Small factories and machine shops keep parts on wheeled carts, and people lose hours pushing them between stations. They want a tape-guided lifting AGV: a low battery vehicle that drives under a cart, lifts it off the floor, carries it to the next station and sets it down. The buyer orders from a catalogue, has no automation staff and keeps the carts already in use.

The vehicle follows 30 mm magnetic floor tape, reads 125 kHz floor tags and the code printed under the middle of each cart, and takes its orders by Wi-Fi. It works indoors among people, on concrete with door sills. Carts sometimes drip coolant and swarf onto it. Anyone must be able to stop it from either end. After a breakdown, one person must be able to push it away and lower a raised cart.

The maker runs a general machinery workshop with machining, welding, sheet metal, painting and electronics assembly. It can call on foundries, moulders, extruders, forges and gear cutters.

| Need | Target or limit |
|---|---|
| Volume | 200 a year |
| Payload | 100 kg, centred within 80 mm of the middle |
| Carts | underside 405 to 415 mm high, 600 mm clear between legs |
| Lift | cart at least 20 mm off the floor, within 4 s |
| Length | 950 mm at most |
| Turning | on the spot, in a 1000 mm aisle |
| Vehicle mass | 130 kg at most |
| Speed | 40 m/min, both ways |
| Floor | 5 mm sills and 2° slopes, loaded |
| Supply | 24 V, 8 hours between charges |
| Gaps round the lifting surface | under 8 mm at any height |
| Safety | ISO 3691-4 |

## Design

**What the carts and floors ask**

The carts fix the height. A deck at 390 mm passes under the lowest cart with 15 mm to spare. Raised to 440 mm, it lifts the highest cart 25 mm, so the stroke is 50 mm. Deck and carriage weigh about 20 kg, so the lift moves 120 kg, or 1.2 kN.

I enter 100 kg for the vehicle as an estimate. Adding up the pieces gives nearer 113 kg, and I use that for loads: 213 kg loaded, or 2090 N. Rolling drag at 2% takes 42 N, a 2° slope 73 N and a start at 0.25 m/s² 53 N, about 170 N in all.

**Turning inside the aisle**

One steered drive wheel with a fixed axle 240 mm behind the middle would swing the far corner through a 1.3 m circle. That is too wide. Two driven wheels on the middle line, steered by their difference in speed, turn the vehicle about its own centre. It is 820 mm long over the bumpers and sweeps about 890 mm. Four swivel castors carry the corners.

**Keeping grip on an uneven floor**

Six rigid wheels would leave the drive wheels hanging over a dip, so each drive slides 10 mm up and down on two 16 mm pins. The springs are 79 mm long free and 53 mm fitted, at 7.5 N/mm: 195 N each, 780 N for four. With the drives' own weight, the tyres press with about 920 N on a level floor, whatever the load. The other 1170 N rests on castors rated 1470 N each, so even one alone could bear it.

The pins stand 10 mm inside the wheel's mid-plane, so the wheel load hardly tilts the bushes. A bent 6 mm steel bracket joins bushes and drive. I estimate 129 MPa, of S235's 235, where its ears turn into the web, still to be tested.

**Torque at the wheels**

170 N on 150 mm wheels needs 6.4 N m at each. A 150 W motor at 3000 rpm gives 0.48 N m, and 30:1 at 90% makes 12.9 N m; I rate it at 12, with 24 for short peaks. At 85 rpm the vehicle does 40 m/min. The 0.6 N m power-off brakes hold 18 N m at each wheel, or 480 N together, against 73 N on the slope.

A sill is harder. With the load forward, the leading castors carry about 840 N, and a 50 mm radius meeting a 5 mm step needs 0.48 of that, 407 N, plus drag. The motors peak at 640 N, but the tyres grip only 460 N at a friction of 0.5, and 370 N at the cautious 0.4 that I use for braking. So at 0.4 the sill is missed from a standstill: with drag it takes 449 N. Rolling, the vehicle should get over: the missing 79 N last under 4 mm, 0.3 J at most, and 213 kg carry 1.5 J even at the 0.12 m/s kept near people. Stopped against a sill, it must back off and take a run, still to be tested loaded; for oily floors, would the buyer accept ramps?

Each axle runs in two 6004 bearings in its own housing, so the gearhead's own bearings carry no wheel load.

**A lift that can't pull down**

A scissor folded to 10° would need 1.2 kN / tan 10° = 6.8 kN of push. Corner screws need a belt to keep them in step, and they drive the deck down as hard as up. I use two cranks of 25 mm throw on one shaft. Their rollers push up under hardened yokes that only rest on them, so the deck comes down by weight alone. Half a turn is the full stroke, with dead centre at both ends.

The torque is 1.2 kN × 25 mm = 30 N m before friction. The worm box is rated 45 N m, and its motor could give 79. At 60°/s a stroke takes 3 s. With the load 80 mm to one side, one roller takes about 830 N, 51 mm outside its bearing: 42 N m, or 54 MPa of bending in the 20 mm shaft, of the 100 or so that notched C45 bears in fatigue.

A loaded stop with the deck up tilts each of the four 20 mm guide shafts with an estimated 46 N m. Two long ball bushes on each, 80 mm between centres, turn that into 575 N against a rating of 1400 N.

A skirt hangs from the carriage. With the deck up, its lower edge is still 3 mm below the rim's underside, and the gap round it is 2.5 mm.

**Frame and cover**

The frame is a 5 mm base plate, four tube posts, two bent castor shelves and two cross members, which carry the 10 mm lift plate. The cross members are milled level after welding, so the lift plate isn't twisted.

A load-bearing shell would save the posts but bury the drives, so the shell is a separate cover. Both weldments may be 3 mm out either way. The shell therefore has 4 mm of play a side, and threaded bushes are run out to meet it. Jack screws, set 0.5 mm short of the bumper rails, take bumps into the frame.

**Making 200 a year**

This volume doesn't justify moulds or dies for the large pieces. The shell is 2 mm steel sheet with a 3 mm rim and bumper rails, laser-cut, rolled, welded and ground flush, so its walls curve one way only. Brackets are laser-cut and bent. Hubs, housings, axles and pins are turned; the carriage's shaft seats and yoke grooves are milled in one set-up so that they agree. Gearmotors, castors, bearings, tyres, sensors and most electrics are bought.

**Stopping for people**

From 40 m/min, 180 ms of delay takes 120 mm. Braking at 1.7 m/s² (0.4 × 920 N / 213 kg) takes 130 mm more. The stop field is 400 mm, or 350 mm ahead of the bumper. Inside 1 m the drives are held to 0.12 m/s. From that speed a touch on the bumper stops the vehicle in 22 mm, of the 25 mm that the rubber yields. A stop button at each end and both bumpers open both the contactor and the drivers' torque-off inputs. Carts that overhang the buttons may hide them, so the buyer has to give their length. To see people reliably, each end needs a safety laser scanner of performance level d; its place above the bumper, its price and its view past a cart's legs have to be worked out.

**Power, cables and drips**

The iron phosphate pack holds 25.6 V × 40 Ah = 1024 Wh, an average of 128 W over 8 hours. Most of the electrics stand on one panel at the end opposite the battery. A magnetic guide bar at each end, 30 mm over the floor, follows the tape, and a tag reader hangs behind one of them. A code reader looks up through the deck; its range and the Wi-Fi's aren't shown yet and need a trial. Motor leads and the deck reader's lead have slack for their travel; clips hold the long runs. Almost all shell wiring ends in one plug, and only the charging lead is separate. A tray over the panel and a gutter over the service switches lead coolant past their ends.

**Building and servicing**

The welded frame gets its castors, pins and brackets. The lift is built on its plate and lowered in; the drives slide in sideways, then the wheels and the panel follow. The wired shell goes on, then battery, carriage and deck.

Isolator, drive fuses and brake release are behind a side hatch. A long 6 mm key through a plugged hole lowers a raised cart in 25 turns. With the brakes released, one person pushes with 42 N, or 115 N up the slope, plus the gearmotors' drag, still to be measured; a sill needs a ramp. A dead pack first needs a charger or spare battery in the socket.

**Check against the brief**

| Target | Verdict |
|---|---|
| 200 a year | processes suit it; hours per vehicle and cost to be worked out |
| 100 kg, 80 mm off centre | met by calculation; bracket to be tested |
| Carts | met: 390 mm high, 512 mm wide over antenna and screw heads |
| Lift | met: 25 mm at the highest cart, 3 s |
| Length | met: 820 mm |
| Aisle | met by the vehicle itself: about 890 mm; a long cart sweeps more, so the buyer's cart sizes are needed |
| Mass | estimated 100 to 113 kg; to be weighed |
| 40 m/min | met: 85 rpm |
| 2° slope | met: 170 N of 320 N rated |
| 5 mm sill | rolling, enough by calculation at a friction of 0.4, still to be tested; missed from a standstill, which needs about 0.5 or a run-up; missed on an oily floor too, which needs ramps |
| 24 V, 8 hours | voltage met; hours to be tested on a route |
| Gaps | met: 2.5 mm, or 5 mm with the deck hard to one side |
| ISO 3691-4 | missed so far: at full speed only ultrasonic and infrared sensors without a stated safety rating see people |

Some weak spots stay open. Changing the battery or main fuse means taking off deck and carriage, and a tyre needs the shell off too; the buyer must say if that suits. At 100 kg, the empty body would rise slightly on its springs with both tyres on a sill; under 109 kg, it needs weaker springs, as the nuts have only about 2 mm left to ease them, and the grip must be worked out again. An empty emergency stop may briefly lift the trailing castors; how far it tips, also with a tall load, has to be worked out. Coolant that drips onto the battery's case or into the deck window isn't led away: the battery needs a tray and the window a drain. Swarf in the coolant could short the poles ahead of the main fuse. Every such short needs the plus pole, so an insulating cap snaps over it, the fuse's tab and its screw, open only downward, behind the fuse.

The model that follows has no scanners and no ramps yet. The scanners hold up its release, and so does the sill until the run-up is tested and ramps for oily floors are settled.

design.py (build123d, millimetres) builds the pieces and their assembly, and ends with product, the parts list, where each made piece names the folder of its shop programs. Its other words: bodies: what moves as one, the first standing still; joins: how the copies of a body hold; joints: a tree, each at 0 in the pose drawn; stops: copies that meet at the end of a range; followers: pushed along until they touch; rolls: how it runs on the floor; springs: their two ends; cables: drawn only; order: each copy with the way it comes from, and how far; show: about six seconds of the product at work; along: threaded on before the wire is fixed; carries: the load of its use; yearly: how many are made in a year; spec: the ratings, loads, sizes and flows of such a product; drives: what moves each axis; tools: tool points with their payload. Part 1 of 5:

FILE: design.py
"""Tape-guided lifting AGV for 100 kg: two sprung drive wheels, four castors and a crank lift under a flush deck.

X runs along the vehicle (forward is +X), Y across it (the screen is on -Y) and Z up from the floor.
"""
import math

from build123d import *


# ---------------------------------------------------------------- standard sizes
PITCH = {3: 0.5, 4: 0.7, 5: 0.8, 6: 1.0, 8: 1.25, 10: 1.5}  # ISO metric coarse
CORE = {3: 2.5, 4: 3.3, 5: 4.2, 6: 5.0, 8: 6.8, 10: 8.5}  # tap drills
CLEAR = {3: 3.4, 4: 4.5, 5: 5.5, 6: 6.6, 8: 9.0, 10: 11.0}  # clearance holes
WIDE = {3: 4.0, 5: 6.5, 6: 7.5}  # where a screw meets a weldment, and has to find its place
SINK = 2.24  # ISO 10642 head, in thread diameters
HEX_HEAD = (10, 4)  # ISO 4017 M6: across flats, height
LEAD = 0.5  # lead-in chamfers
EDGE_BREAK = 0.4  # chamfer on the cut edges that a hand meets
KEY, KEY_SHAFT, KEY_HUB = 6, 3.5, 2.8  # DIN 6885 key and the depths of its two keyways
CLINCH_HOLE, STANDOFF_HOLE = 5.4, 4.2  # M4 clinch nut, M3 clinch standoff
BUTTON_HOLE = 22.3  # IEC 60947-5-1 panel hole
ENDS = SIDES = (1, -1)

# ---------------------------------------------------------------- catalogue units
# swivel castor 100 x 32, the low build with a short trail that is sold for guided vehicles
CASTOR_D = 100  # wheel diameter
CASTOR_W = 32  # tread width
CASTOR_H = 122  # total height, floor to plate top
CASTOR_PL = 100  # plate length
CASTOR_PW = 85  # plate width
CASTOR_PT = 4  # plate thickness
CASTOR_HX = 80  # bolt holes apart, along the plate's length
CASTOR_HY = 60  # bolt holes apart, along its width
CASTOR_HOLE = 9  # bolt hole
CASTOR_OFF = 25  # axle behind the swivel axis
CASTOR_HUB = 40  # hub length, between the fork's legs
CASTOR_AXLE = 10  # axle bolt
CASTOR_T = 3  # fork sheet thickness
CASTOR_RACE = 64  # diameter of the swivel bearing
CASTOR_RH = 11  # height of the swivel bearing
# pillow block UCP204
PILLOW_H = 33.3  # shaft height
PILLOW_L = 127  # length of the foot
PILLOW_A = 38  # width of the foot
PILLOW_E = 95  # bolt spacing
PILLOW_HOLE = 13  # bolt slot width
PILLOW_SLOT = 18  # bolt slot length
PILLOW_G = 14  # foot thickness at the bolts
PILLOW_TOP = 65  # height in all
PILLOW_BODY = 26  # width of the housing round the bearing
PILLOW_BORE = 20  # shaft diameter
PILLOW_SEAT = 47  # ball seat of the insert
PILLOW_B = 31  # inner ring's length
PILLOW_SHORT = 12.7  # inner ring from the middle to its short end
PILLOW_BO = 17  # insert's outer ring width
PILLOW_RIM = 28.2  # inner ring's outside
PILLOW_GRUB = 6  # two grub screws, 120 degrees apart
PILLOW_GRUB_L = 5  # their length
PILLOW_END = 4.8  # grub screws from the long end
# loudspeaker 66 x 66
SPEAKER_W = 66  # frame's width, both ways
SPEAKER_DEEP = 33  # depth behind the flange
SPEAKER_CUT = 61  # cut-out
SPEAKER_PITCH = 53  # between the screw holes, both ways
SPEAKER_HOLE = 3.6  # screw hole
SPEAKER_SHEET = 0.8  # thickness of its flange
SPEAKER_TRAY = 19  # basket depth
SPEAKER_MAG = 45  # magnet diameter
SPEAKER_MAG_T = 8  # magnet thickness
SPEAKER_MAG_ID = 22  # magnet's hole
SPEAKER_PLATE = 3  # thickness of each steel plate at the magnet
# sealed rocker switch 21 x 15
ROCKER_L = 21  # rim length, in front of the panel
ROCKER_W = 15  # rim width
ROCKER_RIM = 2  # rim thickness
ROCKER_CUT_L = 19.2  # cut-out length
ROCKER_CUT_W = 13  # cut-out width
ROCKER_PANEL_MIN = 0.8  # thinnest panel
ROCKER_PANEL_MAX = 2.5  # thickest panel
ROCKER_DEPTH = 22  # body depth behind the panel's front, with the potting round its leads
ROCKER_TILT = 10  # tilt of the rocker to either side
ROCKER_LEAD_Y, ROCKER_LEAD_DEEP = 3, 17  # where its leads leave the potting
# hole plug 16
BLANK_HOLE = 16  # hole in the panel
BLANK_HEAD, BLANK_TALL = 20, 1.5  # head's diameter and height
BLANK_DEEP = 9  # depth behind the panel's front
BLANK_BARB, BLANK_WALL, BLANK_FINGERS = 0.4, 1.1, 6
# circlip DIN 472 42 x 1.75
CIRCLIP_T = 1.75  # ring thickness
CIRCLIP_LUG = 5.9  # height of the lugs, across the ring
CIRCLIP_B = 4.1  # ring's width opposite the gap
CIRCLIP_HOLE = 2.5  # plier holes
CIRCLIP_GROOVE = 44.5  # groove diameter
CIRCLIP_GAP = 7.1  # gap between the lugs, fitted
# weld studs ISO 13918 PT M3
STUD_M = 3  # thread, major diameter
STUD_PITCH = 0.5  # thread pitch
STUD_L, SHORT_STUD_L = 16, 10  # lengths from the sheet, flange included
STUD_FLANGE = 4.5  # flange diameter
STUD_H = 1  # flange thickness, 0.7 to 1.4

# ---------------------------------------------------------------- shell
LENGTH, WIDTH, HEIGHT = 720, 500, 390
HEM_Z = 15  # lower edge
SKIN, TOP_T, BUMPER_RAIL_T = 2, 3, 3  # walls, rim, and the strips that the bumpers are screwed to
BOW_R, CORNER_R, RIM_BLEND = 720, 45, 2
EASE = 3  # straight between the bow and each corner
SEAM_X = 268  # the two upright seams, on the side away from the screen
ROOT_GAP = 0.2  # where the groove's band meets the wall
GROOVE_Z, GROOVE_TOP, GROOVE_TILT = 40, 84, 15  # the undercut above each bumper
GROOVE_END = 81  # degrees round the corner at which it runs out
BAND_CORNER_R = 44.2
LEDGE_W = 15
DECK_L, DECK_W, DECK_T, DECK_R, DECK_GAP = 510, 400, 6, 6, 2
SHELL_SCREW_X, SHELL_SCREW_Z = (128, 230), 266
CLIP_X = 91  # small screws that hold two cable clips
CLIP_D, SMALL_CLIP_D, TRUNK_D, CLIP_REACH, CLIP_BAND = 6, 4, 8, 11, 1.2
LINK_CLIP_X, TRUNK_CLIP_X, SCREEN_CLIP_X, WALL_CLIP_Z = (-200, 0, 200), 240, 230, 305  # on studs inside the side walls
SHELL_SEAT_REACH, SHELL_SEAT_LOW = 12, 6  # angles that set the shell on the rails
SHELL_PLAY = 4  # a side: shell and frame each hold 3 either way over their width, and the rails' bushes take up the rest
ANTENNA_X, ANTENNA_Z, ANTENNA_D, ANTENNA_H, ANTENNA_STUD = 120, 345, 50, 9, 12  # outside the steel, on the side away from the screen
SPEAKER_X, SPEAKER_Z, SPEAKER_SPACER = 30, 240, 4  # behind the same side
GRILLE_HOLE, GRILLE_PITCH, GRILLE_RINGS = 5, 8, 3
POCKET_W, POCKET_Z, POCKET_TOP, POCKET_FOOT = 130, 277, 383, 262
SCREEN_W, SCREEN_H, SCREEN_BEZEL, SCREEN_DEEP, SCREEN_TILT = 128, 102, 5, 24, 10
SCREEN_CUT, SCREEN_VIEW = (119, 93), (95, 54)  # 4.3 inch panel
HATCH_W, HATCH_H, HATCH_Z, HATCH_EAR, HATCH_GAP, HATCH_SCREW = 110, 69, 214, 7, 0.5, 28
HATCH_FRAME, HATCH_WINDOW, HATCH_FRAME_T = (130, 84), (96, 58), 4
SOCKET_X, SOCKET_CUT, SOCKET_SCREW_X, SOCKET_SCREW_PITCH = -96, (15, 29), -112, 19
SOCKET_MOUTH = (8.4, 24.2, 8.4)  # takes a row of three Powerpole 15/45 housings, 7.9 square each
BUTTON_Y, BUTTON_Z, SELECTOR_Z = 180, 341, 277
METER_Z, METER_CUT = 310, (45, 26)  # battery meter on the far end
SONAR_Y, SONAR_Z, SONAR_D, SONAR_DEEP = (75, 185), 102, 18, 30
INFRARED_CUT, INFRARED_DEEP = (30, 10), 24
LIGHT_Z, LIGHT_SLOT, LIGHT_STUD = 254, (11, 95), 56
LIGHT_W, LIGHT_L, DIFFUSER_T, DIFFUSER_NOSE, LIGHT_SPACER, LIGHT_PLUG = 16, 125, 5, 3, 3, -40
STUD_RECESS, LIGHT_BOARD_HOLE = (6, 1.2), 3.7  # over each stud's flange and round its shank
JUNCTION_Z, JUNCTION_STUD, JUNCTION_DEEP = 190, 56, 22
BUMPER_H, BUMPER_DEEP, BUMPER_ARC, BUMPER_R, BUMPER_END_R = 28, 50, 37.2, 8, 7
CHANNEL_DEEP, CHANNEL_T, CHANNEL_LIP = 12, 2.5, 0.8
BUMPER_SCREW_STEP, BUMPER_LEAD_Y, BUMPER_LEAD_HOLE = 5.5, 35, 6
EDGE_SCREW_ANGLE, EDGE_SCREW_OUT, EDGE_SCREW_L = 17.5, 7, 12  # from below, into the rubber's foot at both ends
WINDOW_CUT, WINDOW_SCREW, WINDOW_T = (68, 115), (26, 39), 4
WINDOW_VIEW, WINDOW_COLLAR, PANE, PANE_T, PANE_REBATE = (34, 76), (42, 84), (38, 80), 2, 2.1
WINDOW_GROOVE_X, WINDOW_GROOVE, WINDOW_GROOVE_DEEP = 23, (3, 66), 1.5

# ---------------------------------------------------------------- frame
PLATE, PLATE_R = 6, 8  # heavy brackets, and their inside bend radius
SHELF_T, SHELF_R = 8, 10  # a full diameter of thread for the castors' screws
SHEET, SHEET_R = 3, 3  # light brackets
BASE_Z, BASE_W, BASE_T = 21, 492, 5
TUBE, TUBE_WALL, TUBE_R = 30, 3, 4
POST_X, POST_Y = 165, 228
POST_CLIP_Z = 243
CROSS_H, CROSS_STOCK, CROSS_LAND, CROSS_THREAD = 20, 1, (400, 50), 12  # the bar, and the land milled on it after welding
RAIL_X, RAIL_LEG, RAIL_T, RAIL_STOCK, RAIL_LEAD = (120, 238), 25, 5, 1, 2  # angle 25 x 25 x 5; what is milled off its top, and its lead-in
RAIL_Z = 251
RAIL_BUSH_D, RAIL_BUSH_PITCH, RAIL_BUSH_L, RAIL_BUSH_KEY = 10, 1, 12, (5.1, 3)  # levelling bush; its socket takes a 5 mm key
WHEEL_NOTCH, WHEEL_NOTCH_Y = 140, 179  # open to the side, so that a wheel slides off its axle
GUIDE_WINDOW = (56, 70)  # under each of the lift's shafts
STAY_ANGLE, STAY_T = 8.7, 12  # each stay lies on a radius of the bow
STAY_ROOT, STAY_FOOT, STAY_NECK = (646, 669), (680, 702), (694, 45)  # out from the bow's centre; the neck also up from the floor
STAY_Z, JACK_Z, JACK_L = (18, 36), 27, 25  # the jack screw runs 5 mm in and out from where it is drawn
JACK_GAP = 0.5  # set with a feeler gauge, so that the frame flexes free of the shell and the shell lifts off
SHELF_END, SHELF_STEP, SHELF_NOSE = 303, 288, 122
SHELF_WINDOW_X, SHELF_WINDOW = 235, (100, 140)
LEG_WINDOW_Z, LEG_WINDOW_H, LEG_WINDOWS = 67, 56, [(0, 80), (134, 100), (-134, 100)]  # y and width
CASTOR_X, CASTOR_Y, CASTOR_ROOM = 241, 160, 75  # the swivels, and the radius kept free round them
TRAY_Z, TRAY_END, TRAY_W, TRAY_EAR, TRAY_TOP, TRAY_FOOT = 52, 296, 150, 35, 88, 28
TRAY_SCREW_Y, TRAY_SCREW_Z, GUIDE_SCREW_Z = 60, 76, 35
GUIDE_BAR, GUIDE_Z, GUIDE_PORT = (20, 180, 40), 30, (25, 63)
TAG_X, TAG, TAG_SCREW_Y, TAG_PORT_Y = 205, (60, 100, 24), 42, 20

# ---------------------------------------------------------------- drive modules
WHEEL_D, WHEEL_W, WHEEL_Y, RIM_D = 150, 40, 205, 120
TRAVEL = 10  # of the suspension, up and down
MOTOR_Y, MOTOR_D, MOTOR_PCD, SPIGOT_D, SPIGOT_L = 146, 76, 63, 50, 10
GEARHEAD_L, MOTOR_L, BRAKE_L, ENCODER_L, MOTOR_PORTS, MOTOR_PORT_R = 57, 55, 20, 10, (13, 35), 48
BEARING_D, BEARING_BORE, BEARING_W, BEARING_RING = 42, 20, 12, 27  # 6004
HOUSING_FLANGE, HOUSING_D, HOUSING_L, HOUSING_SEAT, HOUSING_NECK = 10, 52, 48, 8, 37
CIRCLIP_SLOT = 1.85
AXLE_IN, AXLE_STUB, AXLE_STEP, AXLE_COLLAR, AXLE_COLLAR_L = -32, 18, 12, 26, 12
AXLE_KEYS, AXLE_KEY_L = (-12, 71.5), 25
SLIP = 0.02  # off a shaft that slides into a hub
HUB_DISH, HUB_DISH_DEEP, HUB_LIP, HUB_BOSS, HUB_L = 100, 19, 2, 50, 47
TYRE_PRESS, SPACER_PLAY = 0.08, 0.2
WASHER_D, WASHER_T = 30, 4
END_THREAD = 18  # depth of the M8 threads in the ends of axles and guide shafts
PIN_X, PIN_Y, PIN_D, PIN_SPIGOT, PIN_SPIGOT_L, PIN_THREAD, PIN_PITCH = 104, 195, 16, 12, 9, 30, 1.5
PIN_SCREW_DEEP, PIN_HOLE = 14, 12.2
EAR_Z, EAR_R, EAR_STOCK, BRACKET_WAIST, WAIST_R = 25, 24, 0.5, 2, 4
ARCH, ARCH_HALF, ARCH_TOP = (102, 78), 72, 64  # the gearmotor and its sockets pass through the bracket's arch
MOTOR_PLATE_SCREW = (62, 27)
SMALL_BUSH = dict(shaft=16, d=28, length=70, flange=48, thick=6, pcd=38, screw=4, head=7.5, sink=4.1)  # LMF16L
# 7.5 N/mm, 196 N: the tyres carry 920 of the empty vehicle's 1110 N, and still less than its weight when they stand on a 5 mm sill
SPRING_OD, SPRING_WIRE, SPRING_COILS, SPRING_FITTED, SPRING_FREE = 28, 3, 7, 53, 79
SEAT_D, SEAT_T, SEAT_NOSE, SEAT_BORE, PIN_NUT_H = 32, 3, 20, 16.5, 8

# ---------------------------------------------------------------- lift
LIFT_Z, LIFT_T, LIFT_W = 180, 10, 422
LIFT_SCREW_Y, LIFT_EDGE_DEEP, LIFT_NOTCH = (70, 180), 10, (80, 36)
LIFT_CLIP_X, POWER_CLIP_Y, SIGNAL_CLIP_Y, PLUS_CLIP_AT = (-110, 85), -69, 55, (-83, -145)
THROW = 25
PILLOW_Y, PILLOW_WASHER = 110, (10.5, 25, 4)
SHAFT_D, SHAFT_END_D, CRANK_Y, CRANK_T, CRANK_HUB, CRANK_EYE = 20, 18, 140, 14, 20, 13
CRANK_KEY_L, WORM_KEY_L = 14, 32
ROLLER_D, ROLLER_W, ROLLER_STUD, ROLLER_STUD_L, ROLLER_THREAD = 26, 12, 10, 23, 12  # KR26
YOKE_Y, YOKE_T, YOKE_HALF, YOKE_HEAD, YOKE_RIM = 162, 12, 52, 90, 14
YOKE_GROOVE = 13.6  # takes the plate as rolled, 11.5 to 12.9 thick
YOKE_NOSE, YOKE_NECK, YOKE_SCREW_X, YOKE_CLAMP_HOLE = (21, 33), 105, 70, 8.5
YOKE_WINDOW_Z, YOKE_WINDOW, YOKE_CLAMP_Z, YOKE_THREAD = 100, (56, 90), 35, 15
WORM_HALF, WORM_W, WORM_TOP, WORM_OFFSET, WORM_NECK, WORM_STAGE, WORM_OUT = 50, 71, 71.5, 40, 70, 105, 78
WORM_SCREW_Y, WORM_SCREW_Z = 22, (7, 52)
HAND_X, HAND_HEAD, HAND_NECK, HAND_D, HAND_DEEP, HAND_KEY = -80, 28, 24, 16, 22, 6  # bevel head on the worm's free end, and its hexagon socket
KEY_GUIDE_HOLE = 10
TORQUE_FOOT, TORQUE_SCREW, TORQUE_H = 105, (93, 20), 100
WORM_CUT, YOKE_CUT_Y, YOKE_CUT, CABLE_CUT_X, CABLE_CUT = (106, 84), 151, (112, 42), 127, (42, 40)
LIFT_WINDOWS = [(-128, 0, 34, 84), (104, 163, 72, 32), (104, -163, 72, 32), (-104, 163, 72, 32)]  # x, y, length, width
GUIDE_X, GUIDE_Y, GUIDE_SEAT, GUIDE_SEAT_D, GUIDE_THREAD = 115, 112, 3, 20.05, 22
GUIDE_FLATS, GUIDE_FLATS_L = 16, 15  # they key each shaft in the carriage, and take a spanner below it
GUIDE_SEAT_FLATS, GUIDE_RELIEF_X, GUIDE_RELIEF_D = 16.1, 6, 6
# Two bushes on each shaft, flange to flange: a loaded stop with the deck up tilts each shaft with 46 N m, or 575 N on a bush
BIG_BUSH = dict(shaft=20, d=32, length=80, flange=54, thick=8, pcd=43, screw=5, head=9, sink=5.1)  # LMF20L
BUFFER_D, BUFFER_BORE, BUFFER_T, COLLAR_D, COLLAR_H = 34, 19.5, 5, 40, 15  # the rubber ring grips its shaft
SWITCH_X, SWITCH_Y, SWITCH_W, SWITCH_FOOT, SWITCH_SCREW_Y, SWITCH_D, SWITCH_L = 80, 139, 28, 98, (106, 122), 12, 50
CARRIAGE_L, CARRIAGE_W, CARRIAGE_T = DECK_L - 1, DECK_W - 1, 10  # with its skirt it leaves no ledge under the deck to catch a finger
CARRIAGE_WINDOWS = [(67, 0, 56, 280), (182, 91, 84, 150), (182, -91, 84, 150), (0, 102, 50, 76), (0, -102, 50, 76)]  # x, y, length, width; and mirrored
DECK_SCREW = (243, 187)
SKIRT_T, SKIRT_R, SKIRT_H, SKIRT_OPEN, SKIRT_SCREWS = 1.2, 1.5, 40, (450, 346), [(130, 183), (237, 100)]
SKIRT_CORNER = 18  # how far each corner piece reaches along the sides
READER = (62, 92, 35)

# ---------------------------------------------------------------- electrics
BATTERY_X, BATTERY, PAD, PAD_T, PAD_SQUEEZE = 236, (100, 300, 180), (36, 200), 10, 3
BATTERY_LIFT, BATTERY_SHIFT, STRAP_LIFT = 70, 40, 64  # up and inward, to pass the rim with the shell on
BATTERY_RUNNER_Y, BATTERY_RUNNER, BATTERY_GRIP_Z, BATTERY_GRIP = 90, (20, 2), 140, (76, 24, 16)
BATTERY_POLE_Y, BATTERY_POLE_Z, BATTERY_INLET_Y = (-84, -58), 285, -126
STRAP_W, STRAP_FOOT, STRAP_TAB, STRAP_SCREW, STRAP_PLAY = 40, 180, 30, (10, 169), 0.5
POLE_D, POLE_THREAD, FUSE, FUSE_DROP, FUSE_TAB = 16, 12, (20, 30, 18), 12, 2
POLE_CAP_WALL, POLE_CAP_GRIP, POLE_CAP_LIP, POLE_CAP_PLAY = 1.5, 12, 0.4, 0.1  # the grip is how far it reaches down over the fuse
CHARGE_RELAY_AT, CHARGE_RELAY = (-118, -167), (50, 30, 36)
CONNECTOR_Y, CONNECTOR, CONNECTOR_WELL, HOOD_H, GLAND_X = 125, (64, 30, 36), (52, 20, 10), 34, (-14, 20, 5)
SERVICE, SERVICE_Z, SERVICE_SCREW_X = (104, 90), 221, 35
ISOLATOR_X, ISOLATOR_Z, RELEASE_X, RELEASE_Z, FUSES_Z = -27, 214, 27, 229, 204
FUSES_CUT, FUSES_DEEP, FUSES_RIM, FUSES_PROUD, FUSES_CAP = (36, 20), 28, 3, 2, (36, 20, 12)
BLADE, BLADE_PITCH = (3.6, 11, 16), 8  # ISO 8820-3 mini blade fuses
GUTTER_W, GUTTER_Z, GUTTER_REACH, GUTTER_SCREW = 140, 246, 37, (35, 259)
ISOLATOR_KEY, ISOLATOR_BARREL, ISOLATOR_SPINDLE = (3.2, 13), 8, 10  # IEC 60947-5-1 key notch: width, and reach from the centre
PANEL_X, PANEL_W, PANEL_TOP, PANEL_LOW = 203, 380, 350, 140
PANEL_FOOT_X, PANEL_FOOT_Y, PANEL_SCREW, PANEL_STAY_Y = SHELF_STEP, (126, 162), (280, 144), 28
STOP_CLIP, SWITCH_CLIP, READER_CLIP, FIELD_CLIP = (-28, 233), (-28, 191), (150, 291), (-28, 327)  # y and z, on the panel's back
DRIP_T, DRIP_W, DRIP_Z, DRIP_END, DRIP_LIP, DRIP_SCREW = 1, 390, 330, 280, 8, (120, 342)
DRIVER_Y, DRIVER_Z, DRIVER = (56, 0, -56), 245, (110, 36, 70)
POWER_Y, EAR_T, EAR_L = -134, 2.5, 12
CONVERTER_Z, CONVERTER = 164, (80, 44, 28)
CONTACTOR_Z, CONTACTOR = 212, (46, 44, 50)
BLOCK_Z, BLOCK = 253, (84, 30, 28)
RELAY_Z, RELAY = 295, (84, 45, 66)
RADIO_Y, RADIO_Z, RADIO = 116, 162, (50, 40, 22)
PRECHARGE_Y, PRECHARGE = -87, (28, 16, 15)
GROMMET_HOLE, GROMMET_Z, SIGNAL_Y = 20, 153, 172
BOARD_Y, BOARD_Z, BOARD, BOARD_T, BOARD_HOLES, STANDOFF_L = 134, 255, (100, 140), 1.6, (90, 130), 12
PORT_H, PLUG_H = 4, 7
BOARD_PLUGS = {  # x, y, turn; plugs of the control board fit each other's sockets only where their pins carry the same
    "supply": (-43, -42, 90), "drivers": (-43, 30, 90), "relay": (-43, -16, 90),
    "deck reader": (43, 47, 90), "deck up": (43, 20, 90), "deck down": (43, -14, 90), "screen": (43, -31, 90), "shell": (43, -47, 90),
    "radio": (-31, -63, 0), "tags": (-16, -63, 0), "front guide": (0, -63, 0), "rear guide": (15, -63, 0), "speaker": (29, -63, 0),
}
CONVERTER_PORTS = {"plus": (-30, 8), "minus": (-30, -8), "remote": (-15, -12), "relay": (-18, 10), "out": (28, 0)}
CONTACTOR_PORTS = {"in": (12, 4), "out": (-14, 10), "tap": (-16, -12), "coil": (-5, -12), "mirror": (6, -12), "precharge": (17, -12)}
BLOCK_PORTS = {"minus": (-30, -8), "plus": (32, -8), "tap": (-36, 8), "left": (-14, 9), "lift": (8, -4), "right": (28, 9)}
RELAY_PORTS = {
    "interlock": (-36, 16), "fields": (-36, 4), "shell": (-36, -10), "supply": (-24, -14), "coil": (-8, -14), "feedback": (6, -14),
    "watch": (18, 16), "torque off": (34, 4), "limited speed": (34, 16),
}
RADIO_PORTS = {"data": (-12, 8), "antenna": (-12, -10)}
PRECHARGE_PORTS = {"leads": (0, 0)}
CHARGE_RELAY_PORTS = {"pack": (-16, 0), "socket": (0, 0), "release": (16, 0)}
CONNECTOR_PORTS = {  # end, across, up
    "stop": (-1, -9, 28), "switch": (-1, -9, 14), "fields": (-1, 9, 28), "bus": (1, -9, 14), "screen": (1, -9, 28), "aerial": (1, 9, 14), "speaker": (1, 9, 28),
}
JUNCTION_PORTS = [(side * 10, -40 + 16 * k) for k in range(6) for side in SIDES]

# ---------------------------------------------------------------- sizes that follow
HALF_L, HALF_W = LENGTH / 2, WIDTH / 2
WALL_TOP, WALL_IN = HEIGHT - TOP_T, HALF_W - SKIN
BOW_X = HALF_L - BOW_R
BUMPER_Z = HEM_Z + BUMPER_H / 2
BASE_TOP, BASE_HALF = BASE_Z + BASE_T, POST_X + TUBE / 2
LEG_X, INNER_Y = POST_X - TUBE / 2, POST_Y - TUBE / 2
POST_L, CROSS_Z = RAIL_Z - BASE_TOP, LIFT_Z + CROSS_STOCK - CROSS_H / 2
RAIL_Y, RAIL_H, RAIL_L = WALL_IN - SKIN - SHELL_PLAY, RAIL_LEG - RAIL_STOCK, RAIL_X[1] - RAIL_X[0]
SHELF_TOP = CASTOR_H + SHELF_T
AXLE_Z = WHEEL_D / 2
BEARING_AT = (PLATE + HOUSING_SEAT, PLATE + HOUSING_SEAT + BEARING_W + AXLE_COLLAR_L)  # out from the gearhead's face
BEARINGS_END = BEARING_AT[1] + BEARING_W
HUB_AT = WHEEL_Y - WHEEL_W / 2 - MOTOR_Y
SPACER_L, AXLE_OUT = HUB_AT + HUB_DISH_DEEP - BEARINGS_END, HUB_AT + HUB_L - 0.5
SPRING_Z = AXLE_Z + EAR_Z + SMALL_BUSH["thick"]
SEAT_Z, SEAT_L = SPRING_Z + SPRING_FITTED + SEAT_T, SPRING_FITTED + SEAT_T - TRAVEL
PIN_L = LIFT_Z - 0.5 - BASE_TOP
LIFT_TOP = LIFT_Z + LIFT_T
CRANK_Z, STROKE = LIFT_TOP + PILLOW_H, 2 * THROW
ROLLER_Z, SHAFT_HALF = CRANK_Z - THROW, CRANK_Y + CRANK_T - 0.5
HAND_Z = CRANK_Z + WORM_OFFSET
DECK_Z = HEIGHT - DECK_T
CARRIAGE_Z = DECK_Z - CARRIAGE_T
YOKE_TRACK, YOKE_TOP = ROLLER_D / 2, CARRIAGE_Z + GUIDE_SEAT - ROLLER_Z
BUSH_TOP = LIFT_Z - BIG_BUSH["thick"] + BIG_BUSH["length"]
LOW_BUSH_Z = LIFT_Z - 2 * BIG_BUSH["thick"]
GUIDE_FOOT = BUSH_TOP - 2 * BIG_BUSH["length"] - STROKE - BUFFER_T
GUIDE_L = CARRIAGE_Z + GUIDE_SEAT - GUIDE_FOOT
SWITCH_Z = [ROLLER_Z + sum(YOKE_NOSE) / 2 + up for up in (0, STROKE)]
SWITCH_FACE = YOKE_Y - YOKE_T / 2 - 2
STRAP_H = BATTERY[2] + PAD_T - PAD_SQUEEZE
BOARD_X = PANEL_X - SHEET + STANDOFF_L

X, Y, Z = Vector(1, 0, 0), Vector(0, 1, 0), Vector(0, 0, 1)
ON = (Align.CENTER, Align.CENTER, Align.MIN)
UNDER = (Align.CENTER, Align.CENTER, Align.MAX)
FLIP = Rot(180, 0, 0)


# ================================================================ helpers
def polar(radius, degrees):
    return Vector(radius * math.cos(math.radians(degrees)), radius * math.sin(math.radians(degrees)))


def seat(at, way=Z, across=None):
    """The place at a point whose z axis points along way."""
    way = Vector(way)
    return Plane(at, x_dir=across or (Y if abs(way.X) > 0.9 else X), z_dir=way).location


def four(x, y):
    return [(end * x, side * y) for side in SIDES for end in ENDS]


def level(points, z, way=Z):
    return [seat((x, y, z), way) for x, y in points]


def bolt_circle(pcd):
    return [Pos(polar(pcd / 2, 45 + 90 * k)) for k in range(4)]


def each(places, *inner):
    """Every inner place within every outer one."""
    return [place * local for place in places for local in inner]


def bore(places, d, depth):
    """Cuts a round hole down from each place."""
    with Locations(*places):
        Cylinder(d / 2, depth, align=UNDER, mode=Mode.SUBTRACT)


def blind_thread(places, size, depth):
    """Cuts a tapped hole, drilled three pitches deeper than its thread."""
    drilled, r = depth + 3 * PITCH[size], CORE[size] / 2
    bore(places, size, depth)
    bore(places, CORE[size], drilled)
    with Locations(*each(places, Pos(0, 0, -drilled))):
        Cone(0, r, 0.6 * r, align=UNDER, mode=Mode.SUBTRACT)


def countersink(places, size, depth):
    bore(places, CLEAR[size], depth)
    with Locations(*places):
        Cone(0, SINK * size / 2, SINK * size / 2, align=UNDER, mode=Mode.SUBTRACT)


def half_section(*points):
    """The section (radius, z) of a round piece, ready to revolve."""
    with BuildSketch(Plane.XZ) as section:
        Polygon(*points, align=None)
    return section.sketch


def bent_strip(plane, points, thickness, radius):
    """The section of a bent sheet whose middle runs through the points; radius is the inside radius."""
    points = [Vector(*p) for p in points]
    ways = [(b - a).normalized() for a, b in zip(points, points[1:])]
    left, right, corners = [], [], []
    for point, before, after in zip(points, ways[:1] + ways, ways + ways[-1:]):
        mitre = Z.cross(before + after) * (thickness / 2 / (1 + before.dot(after)))
        left.append(point + mitre)
        right.append(point - mitre)
        if turn := round(before.cross(after).Z, 6):
            corners += [(left[-1], radius + thickness * (turn < 0)), (right[-1], radius + thickness * (turn > 0))]
    with BuildSketch(plane) as strip:
        Polygon(*right, *left[::-1], align=None)
        for corner, r in corners:
            fillet(strip.vertices().sort_by_distance(corner)[0], r)
    return strip.sketch


def round_off(sketch, radius, *corners):
    fillet([sketch.vertices().sort_by_distance(Vector(*corner))[0] for corner in corners], radius)


# ================================================================ the shell's outline and the places on it
def corner_of(half_length, bow_r, corner_r):
    """The angle at which the bow ends, and the centre of the corner that follows it."""
    reach = bow_r - corner_r
    angle = math.degrees(math.asin((HALF_W - corner_r) / math.hypot(reach, EASE)) - math.atan2(EASE, reach))
    return angle, Vector(half_length - bow_r, 0) + polar(reach, angle) + polar(EASE, angle + 90)


BOW_ANGLE, CORNER = corner_of(HALF_L, BOW_R, CORNER_R)
LIGHT_ANGLE = (BOW_ANGLE + 90) / 2


def plan(inset=0.0, half_length=HALF_L, bow_r=BOW_R, corner_r=CORNER_R):
    """The shell seen from above: flat sides, bowed ends and round corners."""
    angle, corner = corner_of(half_length, bow_r, corner_r)
    bow_end = Vector(half_length - bow_r, 0) + polar(bow_r - inset, angle)
    start, middle, finish = (corner + polar(corner_r - inset, a) for a in (angle, (angle + 90) / 2, 90))
    with BuildSketch() as outline:
        with BuildLine():
            for end in ENDS:
                at = lambda p, side: (end * p.X, side * p.Y)
                ThreePointArc(at(bow_end, -1), (end * (half_length - inset), 0), at(bow_end, 1))
                for side in SIDES:
                    Line(at(bow_end, side), at(start, side))
                    ThreePointArc(at(start, side), at(middle, side), at(finish, side))
                Line((-finish.X, end * finish.Y), (finish.X, end * finish.Y))
        make_face()
    return outline.sketch


def on_bow(end, y, z):
    normal = polar(1, math.degrees(math.asin(y / BOW_R)))
    normal = Vector(end * normal.X, normal.Y)
    return seat(Vector(end * BOW_X, 0, z) + normal * BOW_R, normal, Z.cross(normal))


def on_corner(end, side, z):
    normal = polar(1, LIGHT_ANGLE)
    normal = Vector(end * normal.X, side * normal.Y)
    return seat(Vector(end * CORNER.X, side * CORNER.Y, z) + normal * CORNER_R, normal, Z.cross(normal))


def on_side(side, x, z):
    return seat((x, side * HALF_W, z), side * Y, -side * X)


def behind(width, radius=BOW_R - SKIN):
    """Where a flat face of that width comes to rest inside the curved wall, facing in."""
    return Pos(0, 0, -SKIN - radius + math.sqrt(radius**2 - width**2 / 4)) * FLIP


def on_panel(y, z, across=Y):
    return seat((PANEL_X, y, z), X, across)


def ears(size):
    return [Pos(end * (size[0] + EAR_L) / 2, 0, EAR_T) for end in ENDS]


# ================================================================ where the pieces go
BOTH_ENDS = [Rot(0, 0, 0), Rot(0, 0, 180)]

# shell
STOPS = [on_bow(end, BUTTON_Y, BUTTON_Z) for end in ENDS]
STARTS = [on_bow(end, -BUTTON_Y, BUTTON_Z) for end in ENDS]
SELECTOR, METER = on_bow(-1, 0, SELECTOR_Z), on_bow(1, 0, METER_Z)
SONARS = [on_bow(end, side * y, SONAR_Z) for end in ENDS for y in SONAR_Y for side in SIDES]
INFRAREDS = [on_bow(end, 0, SONAR_Z) for end in ENDS]
LIGHTS = [on_corner(end, side, LIGHT_Z) for end in ENDS for side in SIDES]
LIGHT_HOLES = [Pos(0, side * LIGHT_STUD) for side in SIDES]
DIFFUSERS = each(LIGHTS, behind(LIGHT_W, CORNER_R - SKIN) * FLIP)
LIGHT_BOARDS = each(DIFFUSERS, Pos(0, 0, -DIFFUSER_T - LIGHT_SPACER - BOARD_T))
LIGHT_STUDS = each(each(LIGHTS, *LIGHT_HOLES), behind(STUD_FLANGE / 2, CORNER_R - SKIN))
LIGHT_SPACERS = each(each(DIFFUSERS, *LIGHT_HOLES), Pos(0, 0, -DIFFUSER_T) * FLIP)
LIGHT_NUTS = each(each(LIGHT_BOARDS, *LIGHT_HOLES), FLIP)
JUNCTIONS = [on_bow(end, 0, JUNCTION_Z) * behind(40) * Rot(0, 0, 180) for end in ENDS]
JUNCTION_STUDS = [on_bow(end, 0, JUNCTION_Z + side * JUNCTION_STUD) * behind(0) for end in ENDS for side in SIDES]
JUNCTION_NUTS = each(JUNCTIONS, *[Pos(0, side * JUNCTION_STUD, 4) for side in SIDES])
BUMPERS = each(BOTH_ENDS, Pos(BOW_X, 0, BUMPER_Z))
BUMPER_HOLES = [on_bow(1, polar(BOW_R, k * BUMPER_SCREW_STEP).Y, BUMPER_Z) for k in range(-3, 4)]
BUMPER_LEAD = on_bow(1, BUMPER_LEAD_Y, BUMPER_Z)
BUMPER_SCREWS = each(each(BOTH_ENDS, *BUMPER_HOLES), Pos(0, 0, CHANNEL_T))
CHANNEL_HOLES, CHANNEL_LEAD = (each(each([BUMPERS[0].inverse()], *places), Pos(0, 0, CHANNEL_T)) for places in (BUMPER_HOLES, [BUMPER_LEAD]))
EDGE_HOLES = [seat(polar(BOW_R + EDGE_SCREW_OUT, side * EDGE_SCREW_ANGLE) - Z * BUMPER_H / 2, -Z) for side in SIDES]
EDGE_SCREWS = each(BUMPERS, *EDGE_HOLES)
SHELL_SCREWS = [on_side(side, end * x, SHELL_SCREW_Z) for side in SIDES for end in ENDS for x in SHELL_SCREW_X]
CLIP_SCREWS = [on_side(-1, end * CLIP_X, SHELL_SCREW_Z) for end in ENDS]
SCREEN_CLIP, CHARGE_CLIP = (seat((end * CLIP_X, -WALL_IN, SHELL_SCREW_Z), Y, loop) for end, loop in zip(ENDS, (Z, -X)))
on_wall = lambda side, x, loop: seat((x, side * WALL_IN, WALL_CLIP_Z), -side * Y, loop)
CLIP_STUDS = [on_wall(1, x, -Z) for x in LINK_CLIP_X] + [on_wall(1, TRUNK_CLIP_X, Z), on_wall(-1, SCREEN_CLIP_X, -Z)]
*TRUNK_CLIPS, SCREEN_STUD_CLIP = each(CLIP_STUDS, Pos(0, 0, STUD_H))
CLIP_NUTS = each([SCREEN_CLIP, CHARGE_CLIP, *TRUNK_CLIPS, SCREEN_STUD_CLIP], Pos(0, 0, 2 * CLIP_BAND))
ANTENNA = on_side(1, ANTENNA_X, ANTENNA_Z) * FLIP
GRILLE = on_side(1, SPEAKER_X, SPEAKER_Z)
GRILLE_HOLES = each([GRILLE], Location(), *[Pos(polar(ring * GRILLE_PITCH, 60 * k / ring)) for ring in range(1, GRILLE_RINGS + 1) for k in range(6 * ring)])
SPEAKER = GRILLE * Pos(0, 0, -SKIN - SPEAKER_SPACER - SPEAKER_SHEET) * Rot(0, 0, -90)
SPEAKER_HOLES = [Pos(x, y) for x, y in four(SPEAKER_PITCH / 2, SPEAKER_PITCH / 2)]
SPEAKER_SCREWS = each([GRILLE], *SPEAKER_HOLES)
SPEAKER_SPACERS = each(SPEAKER_SCREWS, Pos(0, 0, -SKIN) * FLIP)
SPEAKER_NUTS = each(SPEAKER_SPACERS, Pos(0, 0, SPEAKER_SPACER + SPEAKER_SHEET))
KEY_HOLE = on_side(1, HAND_X, HAND_Z)
POCKET = on_side(-1, 0, (POCKET_Z + POCKET_TOP) / 2)
SCREEN = on_side(-1, 0, POCKET_Z + 1.5) * Rot(-SCREEN_TILT, 0, 0) * Pos(0, SCREEN_H / 2, -SCREEN_BEZEL)
SCREEN_CLAMPS = [SCREEN * Rot(0, 0, turn) * Pos(SCREEN_CUT[0] / 2 - 0.2, y, -SKIN) for turn in (0, 180) for y in (-32, 32)]
CHEEKS = [Pos(x, 0, 0) for x in (POCKET_W / 2, -POCKET_W / 2 - SKIN)]
HATCH = on_side(-1, 0, HATCH_Z)
HATCH_EARS = [Pos(end * HATCH_W / 2, 0) for end in ENDS]
HATCH_HOLES = [Pos(0, side * HATCH_SCREW) for side in SIDES]
HATCH_SCREWS = each([HATCH], *HATCH_EARS, *HATCH_HOLES)
SOCKET = on_side(-1, SOCKET_X, HATCH_Z)
SOCKET_HOLES = [Pos(SOCKET_SCREW_X - SOCKET_X, side * SOCKET_SCREW_PITCH / 2) for side in SIDES]
SOCKET_SCREWS = each([SOCKET], *SOCKET_HOLES)

# frame
UPRIGHTS = [Pos(end * POST_X, side * POST_Y, BASE_TOP) * Rot(0, 0, 90 - 90 * side) for side in SIDES for end in ENDS]
UPRIGHT_HOLES = [seat((0, -TUBE / 2, POST_CLIP_Z - BASE_TOP), -Y, Z)]
CROSS_MEMBERS = each(BOTH_ENDS, Pos(POST_X, 0, CROSS_Z))
CROSS_TOP_HOLES = [Pos(0, side * y, LIFT_Z - CROSS_Z) for side in SIDES for y in LIFT_SCREW_Y]
CROSS_SIDE_HOLES = [seat((TUBE / 2, side * PANEL_STAY_Y, 0), X) for side in SIDES]
RAILS = [Pos(end * sum(RAIL_X) / 2, side * RAIL_Y, RAIL_Z) * Rot(0, 0, 90 + 90 * side) for side in SIDES for end in ENDS]
RAIL_HOLES = [seat((x - sum(RAIL_X) / 2, 0, SHELL_SCREW_Z - RAIL_Z), -Y) for x in SHELL_SCREW_X]
RAIL_BUSHES = each(SHELL_SCREWS, Pos(0, 0, -2 * SKIN))
STAYS = each(BOTH_ENDS, *[Pos(BOW_X, 0) * Rot(0, 0, side * STAY_ANGLE) for side in SIDES])
JACK_HOLE = seat((STAY_FOOT[1], 0, JACK_Z), X)
JACK_NUTS = each(STAYS, JACK_HOLE)
JACK_SCREWS = each(STAYS, seat((BOW_R - BUMPER_RAIL_T - JACK_GAP - HEX_HEAD[1], 0, JACK_Z), X))
CASTORS = level(four(CASTOR_X, CASTOR_Y), CASTOR_H)
CASTOR_BOLTS = [Pos(x, y) for x, y in four(CASTOR_HY / 2, CASTOR_HX / 2)]  # the plates lie across
CASTOR_SCREWS = each(each(CASTORS, *CASTOR_BOLTS), Pos(0, 0, -CASTOR_PT) * FLIP)
SHELF_CASTOR_HOLES = each(level([(CASTOR_X, side * CASTOR_Y) for side in SIDES], SHELF_TOP), *CASTOR_BOLTS)
SHELF_STRAP_HOLES = level([(BATTERY_X + x, y) for x, y in four(*STRAP_SCREW)], SHELF_TOP)
SHELF_PANEL_HOLES = level([(PANEL_SCREW[0], side * PANEL_SCREW[1]) for side in SIDES], SHELF_TOP)
SHELF_TRAY_HOLES = [seat((LEG_X + SHELF_T, side * TRAY_SCREW_Y, TRAY_SCREW_Z), X) for side in SIDES]
TRAY_SCREWS = each(each(BOTH_ENDS, *SHELF_TRAY_HOLES), Pos(0, 0, SHEET))
TRAY_GUIDE_HOLES = [seat((TRAY_END - SHEET, side * TRAY_SCREW_Y, GUIDE_SCREW_Z), -X) for side in SIDES]
TRAY_TAG_HOLES = level([(TAG_X, side * TAG_SCREW_Y) for side in SIDES], TRAY_Z + SHEET)
TRAY_NUTS = each(BOTH_ENDS, *TRAY_GUIDE_HOLES) + TRAY_TAG_HOLES
GUIDE_BARS = each(BOTH_ENDS, Pos(TRAY_END, 0, GUIDE_Z))
SENSOR_SCREWS = each(TRAY_NUTS[:4], FLIP * Pos(0, 0, SHEET + GUIDE_BAR[0])) + each(TRAY_TAG_HOLES, FLIP * Pos(0, 0, SHEET + GUIDE_BAR[0]))
TAG_READER = Pos(TAG_X, 0, TRAY_Z)

# drive modules: z points out along each axle, from the gearhead's face
AXLES = [seat((0, side * MOTOR_Y, AXLE_Z), side * Y, X) for side in SIDES]
along_axles = lambda *z: each(AXLES, *[Pos(0, 0, each_z) for each_z in z])
KEYED = Rot(0, 90, 0)  # lays a key along z, its top toward +x
WHEEL_BRACKETS = each(BOTH_ENDS, Pos(0, MOTOR_Y, AXLE_Z))
WHEEL_MOTORS = along_axles(-GEARHEAD_L)
MOTOR_SCREWS = each(along_axles(PLATE + HOUSING_FLANGE), *bolt_circle(MOTOR_PCD))
MOTOR_PLATE_HOLES = level(four(*MOTOR_PLATE_SCREW), PLATE)
MOTOR_PLATE_SCREWS = each(AXLES, *MOTOR_PLATE_HOLES)
ARCH_HOLES = [seat((x, 0, z), Y) for x, z in four(*MOTOR_PLATE_SCREW)]
AXLE_KEY_SEATS = [Pos(d / 2 - KEY_SHAFT, 0, z) * KEYED for d, z in zip((AXLE_STUB, BEARING_BORE), AXLE_KEYS)]
PINS = level(four(PIN_X, PIN_Y), BASE_TOP)
up_pins = lambda *z: each(PINS, *[Pos(0, 0, each_z - BASE_TOP) for each_z in z])
PIN_SCREWS = each(up_pins(BASE_Z), FLIP)
SMALL_BUSHES = each(up_pins(AXLE_Z + EAR_Z), FLIP)
SMALL_BUSH_SCREWS = each(up_pins(SPRING_Z - SMALL_BUSH["sink"]), *bolt_circle(SMALL_BUSH["pcd"]))
EAR_HOLES = level([(end * PIN_X, PIN_Y - MOTOR_Y) for end in ENDS], EAR_Z)

# lift
up_guides = lambda z: level(four(GUIDE_X, GUIDE_Y), z)
BIG_BUSHES = up_guides(LIFT_Z) + each(up_guides(LOW_BUSH_Z), FLIP)
BIG_BUSH_SCREWS = each(BIG_BUSHES[4:], *bolt_circle(BIG_BUSH["pcd"]))
BUFFERS = up_guides(BUSH_TOP) + up_guides(GUIDE_FOOT)  # rubber at both ends, so that no tolerance stops the crank short of dead centre
END_WASHERS = along_axles(HUB_AT + HUB_L) + each(up_guides(GUIDE_FOOT), FLIP)
END_SCREWS = each(END_WASHERS, Pos(0, 0, WASHER_T))
LIFT_SCREWS = each(each(CROSS_MEMBERS, *CROSS_TOP_HOLES), Pos(0, 0, LIFT_T))
PILLOWS = each(BOTH_ENDS, Pos(0, PILLOW_Y, LIFT_TOP))
PILLOW_RINGS = each(PILLOWS, seat((0, PILLOW_SHORT, PILLOW_H), -Y))
PILLOW_GRUB_HOLES = [seat(polar(PILLOW_RIM / 2, turn) + Z * (PILLOW_B - PILLOW_END), polar(1, turn), Z) for turn in (80, 200)]
PILLOW_GRUBS = each(each(PILLOW_RINGS, *PILLOW_GRUB_HOLES), Pos(0, 0, PILLOW_GRUB_L - (PILLOW_RIM - PILLOW_BORE) / 2))
PILLOW_HOLES = level(four(PILLOW_E / 2, PILLOW_Y), LIFT_TOP)
PILLOW_WASHERS = each(PILLOW_HOLES, Pos(0, 0, PILLOW_G))
PILLOW_SCREWS = each(PILLOW_WASHERS, Pos(0, 0, PILLOW_WASHER[2]))
CRANK_SHAFT = seat((0, 0, CRANK_Z), Y, Z)
CRANKS = [seat((0, side * CRANK_Y, CRANK_Z), side * Y, Z) for side in SIDES]
WORM_KEY_SEAT = Pos(SHAFT_D / 2 - KEY_SHAFT, 0, 0) * KEYED
CRANK_KEY_SEATS = [Pos(SHAFT_END_D / 2 - KEY_SHAFT, 0, side * (CRANK_Y + CRANK_T / 2)) * KEYED for side in SIDES]
CRANK_KEYWAYS = [Pos(0, 0, side * KEY / 2) * place for side, place in zip(SIDES, CRANK_KEY_SEATS)]  # open toward the ends
CRANK_SET_HOLE = seat((CRANK_HUB, 0, CRANK_T / 2), X)
SET_SCREWS = each(CRANKS, seat((SHAFT_END_D / 2 - KEY_SHAFT + KEY + 8, 0, CRANK_T / 2), X))
ROLLERS = each(CRANKS, Pos(-THROW, 0, CRANK_T))
ROLLER_NUTS = each(CRANKS, Pos(-THROW, 0, 0) * FLIP)
YOKES = [seat((0, side * YOKE_Y, ROLLER_Z), -Y, X) for side in SIDES]
YOKE_HOLES = [seat((k * YOKE_SCREW_X, YOKE_TOP, 0), Y) for k in (-1, 0, 1)]
YOKE_CLAMP_HOLES = [(end * YOKE_HALF * 3 / 4, z) for end in ENDS for z in (YOKE_CLAMP_Z, YOKE_TOP - YOKE_CLAMP_Z)]
YOKE_SCREWS = level([(k * YOKE_SCREW_X, side * YOKE_Y) for side in SIDES for k in (-1, 0, 1)], DECK_Z)
WORM = Pos(0, 0, CRANK_Z)
COLLARS = up_guides(BUSH_TOP + BUFFER_T) + [seat((0, side * WORM_OUT / 2, CRANK_Z), side * Y, Z) for side in SIDES]
LIFT_MOTOR = seat((WORM_STAGE, 0, HAND_Z), -X, -Z)
HAND_DRIVE = seat((HAND_X, HAND_HEAD / 2, HAND_Z), Y)
WORM_HOLES = [seat((-WORM_HALF, side * WORM_SCREW_Y, z), -X) for z in WORM_SCREW_Z for side in SIDES]

WORM_SCREWS = each(each([WORM], *WORM_HOLES), Pos(0, 0, PLATE))
TORQUE_HOLES = level([(-TORQUE_SCREW[0], side * TORQUE_SCREW[1]) for side in SIDES], LIFT_TOP)
TORQUE_SCREWS = each(TORQUE_HOLES, Pos(0, 0, PLATE))
SWITCH_HOLES = level([(SWITCH_X, y) for y in SWITCH_SCREW_Y], LIFT_TOP)
SWITCH_SCREWS = each(SWITCH_HOLES, Pos(0, 0, SHEET))
KEY_GUIDE_HOLES = level([(HAND_X, y) for y in SWITCH_SCREW_Y], LIFT_TOP)
KEY_GUIDE_SCREWS = each(KEY_GUIDE_HOLES, Pos(0, 0, SHEET))
SWITCHES = [seat((SWITCH_X, SWITCH_FACE, z), Y) for z in SWITCH_Z]
SWITCH_NUTS = [seat((SWITCH_X, y, z), way) for y, way in ((SWITCH_Y + SHEET, Y), (SWITCH_Y, -Y)) for z in SWITCH_Z]
DECK_SCREWS = level([(k * DECK_SCREW[0], side * DECK_SCREW[1]) for side in SIDES for k in (-1, 0, 1)], HEIGHT)
SKIRT_HOLES = level([point for pattern in SKIRT_SCREWS for point in four(*pattern)], CARRIAGE_Z, -Z)
SKIRT_SCREW_SEATS = each(SKIRT_HOLES, Pos(0, 0, SKIRT_T))
SKIRT_CORNERS = [Pos(x, y, CARRIAGE_Z) * Rot(0, 0, turn) for (x, y), turn in zip(four(CARRIAGE_L / 2, CARRIAGE_W / 2), (0, 90, 270, 180))]
WINDOW_HOLES = level(four(*WINDOW_SCREW), WINDOW_T)
WINDOW_SCREWS = each([Pos(0, 0, DECK_Z)], *WINDOW_HOLES)
CARRIAGE_DECK_HOLES, CARRIAGE_WINDOW_HOLES = each(DECK_SCREWS, Pos(0, 0, -DECK_T)), each(WINDOW_SCREWS, Pos(0, 0, -WINDOW_T))

# electrics
BATTERY_SEAT = Pos(-BATTERY_X, 0, SHELF_TOP)
STRAP_SCREWS = each([BATTERY_SEAT], *level(four(*STRAP_SCREW), SHEET))
BATTERY_POLES = [seat((BATTERY[0] / 2, y, BATTERY_POLE_Z - SHELF_TOP), X) for y in BATTERY_POLE_Y]
FUSE_SEAT = BATTERY_SEAT * BATTERY_POLES[0] * Pos(0, 0, PORT_H)
CONNECTOR_SEAT, CHARGE_RELAY_SEAT = seat((POST_X, CONNECTOR_Y, LIFT_TOP), Z, Y), seat((*CHARGE_RELAY_AT, LIFT_TOP))
CONNECTOR_SCREWS, CHARGE_RELAY_SCREWS = each([CONNECTOR_SEAT], *ears(CONNECTOR)), each([CHARGE_RELAY_SEAT], *ears(CHARGE_RELAY))
SHELL_PLUG = CONNECTOR_SEAT * Pos(0, 0, CONNECTOR[2])
SERVICE_SEAT = seat((0, -LIFT_W / 2 - SKIN, SERVICE_Z), -Y, X)
ISOLATOR_AT, RELEASE_AT, FUSES_AT = (Pos(x, z - SERVICE_Z) for x, z in ((ISOLATOR_X, ISOLATOR_Z), (RELEASE_X, RELEASE_Z), (RELEASE_X, FUSES_Z)))
SERVICE_HOLES = [Pos(end * SERVICE_SCREW_X, LIFT_Z + LIFT_T / 2 - SERVICE_Z) for end in ENDS]
SERVICE_SCREWS = each([SERVICE_SEAT], *SERVICE_HOLES)
ISOLATOR, RELEASE, FUSES = each([SERVICE_SEAT], ISOLATOR_AT, RELEASE_AT, FUSES_AT)
BLADES = [Pos((k - 1.5) * BLADE_PITCH, 0, BLADE[2] / 2) for k in range(4)]
GUTTER_HOLES = [Pos(end * GUTTER_SCREW[0], GUTTER_SCREW[1] - SERVICE_Z) for end in ENDS]
GUTTER_SCREWS = each([SERVICE_SEAT], *GUTTER_HOLES)
GUTTER_NUTS = each(GUTTER_SCREWS, Pos(0, 0, -SKIN - DRIP_T) * FLIP)
DRIVERS = [on_panel(y, DRIVER_Z, Z) for y in DRIVER_Y]
CONVERTER_SEAT, CONTACTOR_SEAT, BLOCK_SEAT, RELAY_SEAT = (on_panel(POWER_Y, z) for z in (CONVERTER_Z, CONTACTOR_Z, BLOCK_Z, RELAY_Z))
RADIO_SEAT, PRECHARGE_SEAT = on_panel(RADIO_Y, RADIO_Z), on_panel(PRECHARGE_Y, CONTACTOR_Z, Z)
MODULES = [(place, DRIVER) for place in DRIVERS] + [
    (CONVERTER_SEAT, CONVERTER), (CONTACTOR_SEAT, CONTACTOR), (BLOCK_SEAT, BLOCK), (RELAY_SEAT, RELAY), (RADIO_SEAT, RADIO), (PRECHARGE_SEAT, PRECHARGE)]
MODULE_SCREWS = [place * ear for place, size in MODULES for ear in ears(size)]
DRIP_SCREWS = [on_panel(side * DRIP_SCREW[0], DRIP_SCREW[1]) * Pos(0, 0, DRIP_T) for side in SIDES]
PANEL_NUTS = each(MODULE_SCREWS, Pos(0, 0, -EAR_T - SHEET) * FLIP) + each(DRIP_SCREWS, Pos(0, 0, -DRIP_T - SHEET) * FLIP)
GROMMETS = [on_panel(y, GROMMET_Z) for y in (*DRIVER_Y, SIGNAL_Y)]
BOARD_SEAT = seat((BOARD_X, BOARD_Y, BOARD_Z), X)
BOARD_SCREW_HOLES = level([(end * BOARD_HOLES[0] / 2, k * BOARD_HOLES[1] / 2) for end in ENDS for k in (-1, 0, 1)], BOARD_T)
BOARD_SCREWS = each([BOARD_SEAT], *BOARD_SCREW_HOLES)
STANDOFFS = each(BOARD_SCREWS, Pos(0, 0, -BOARD_T - STANDOFF_L))
PANEL_SPACERS = each(CROSS_MEMBERS[:1], *CROSS_SIDE_HOLES)
PANEL_STAY_SCREWS = [on_panel(side * PANEL_STAY_Y, CROSS_Z) for side in SIDES]
PANEL_FOOT_SCREWS = each(SHELF_PANEL_HOLES, Pos(0, 0, SHEET))
POWER_CLIPS = [seat((x, POWER_CLIP_Y, LIFT_TOP), Z, Y) for x in LIFT_CLIP_X] + [seat((*PLUS_CLIP_AT, LIFT_TOP))]
SIGNAL_CLIPS = [seat((x, SIGNAL_CLIP_Y, LIFT_Z), -Z, Y) for x in LIFT_CLIP_X]
PANEL_CLIPS = [seat((PANEL_X - SHEET, *place), -X, loop) for place, loop in ((STOP_CLIP, -Z), (SWITCH_CLIP, Z), (READER_CLIP, Z), (FIELD_CLIP, -Z))]
POST_CLIP = UPRIGHTS[2] * UPRIGHT_HOLES[0]
FRAME_CLIPS = POWER_CLIPS + [POST_CLIP] + PANEL_CLIPS[:1]
SMALL_CLIPS = SIGNAL_CLIPS + PANEL_CLIPS[1:]
FRAME_CLIP_SCREWS = each(FRAME_CLIPS + SMALL_CLIPS, Pos(0, 0, 2 * CLIP_BAND))
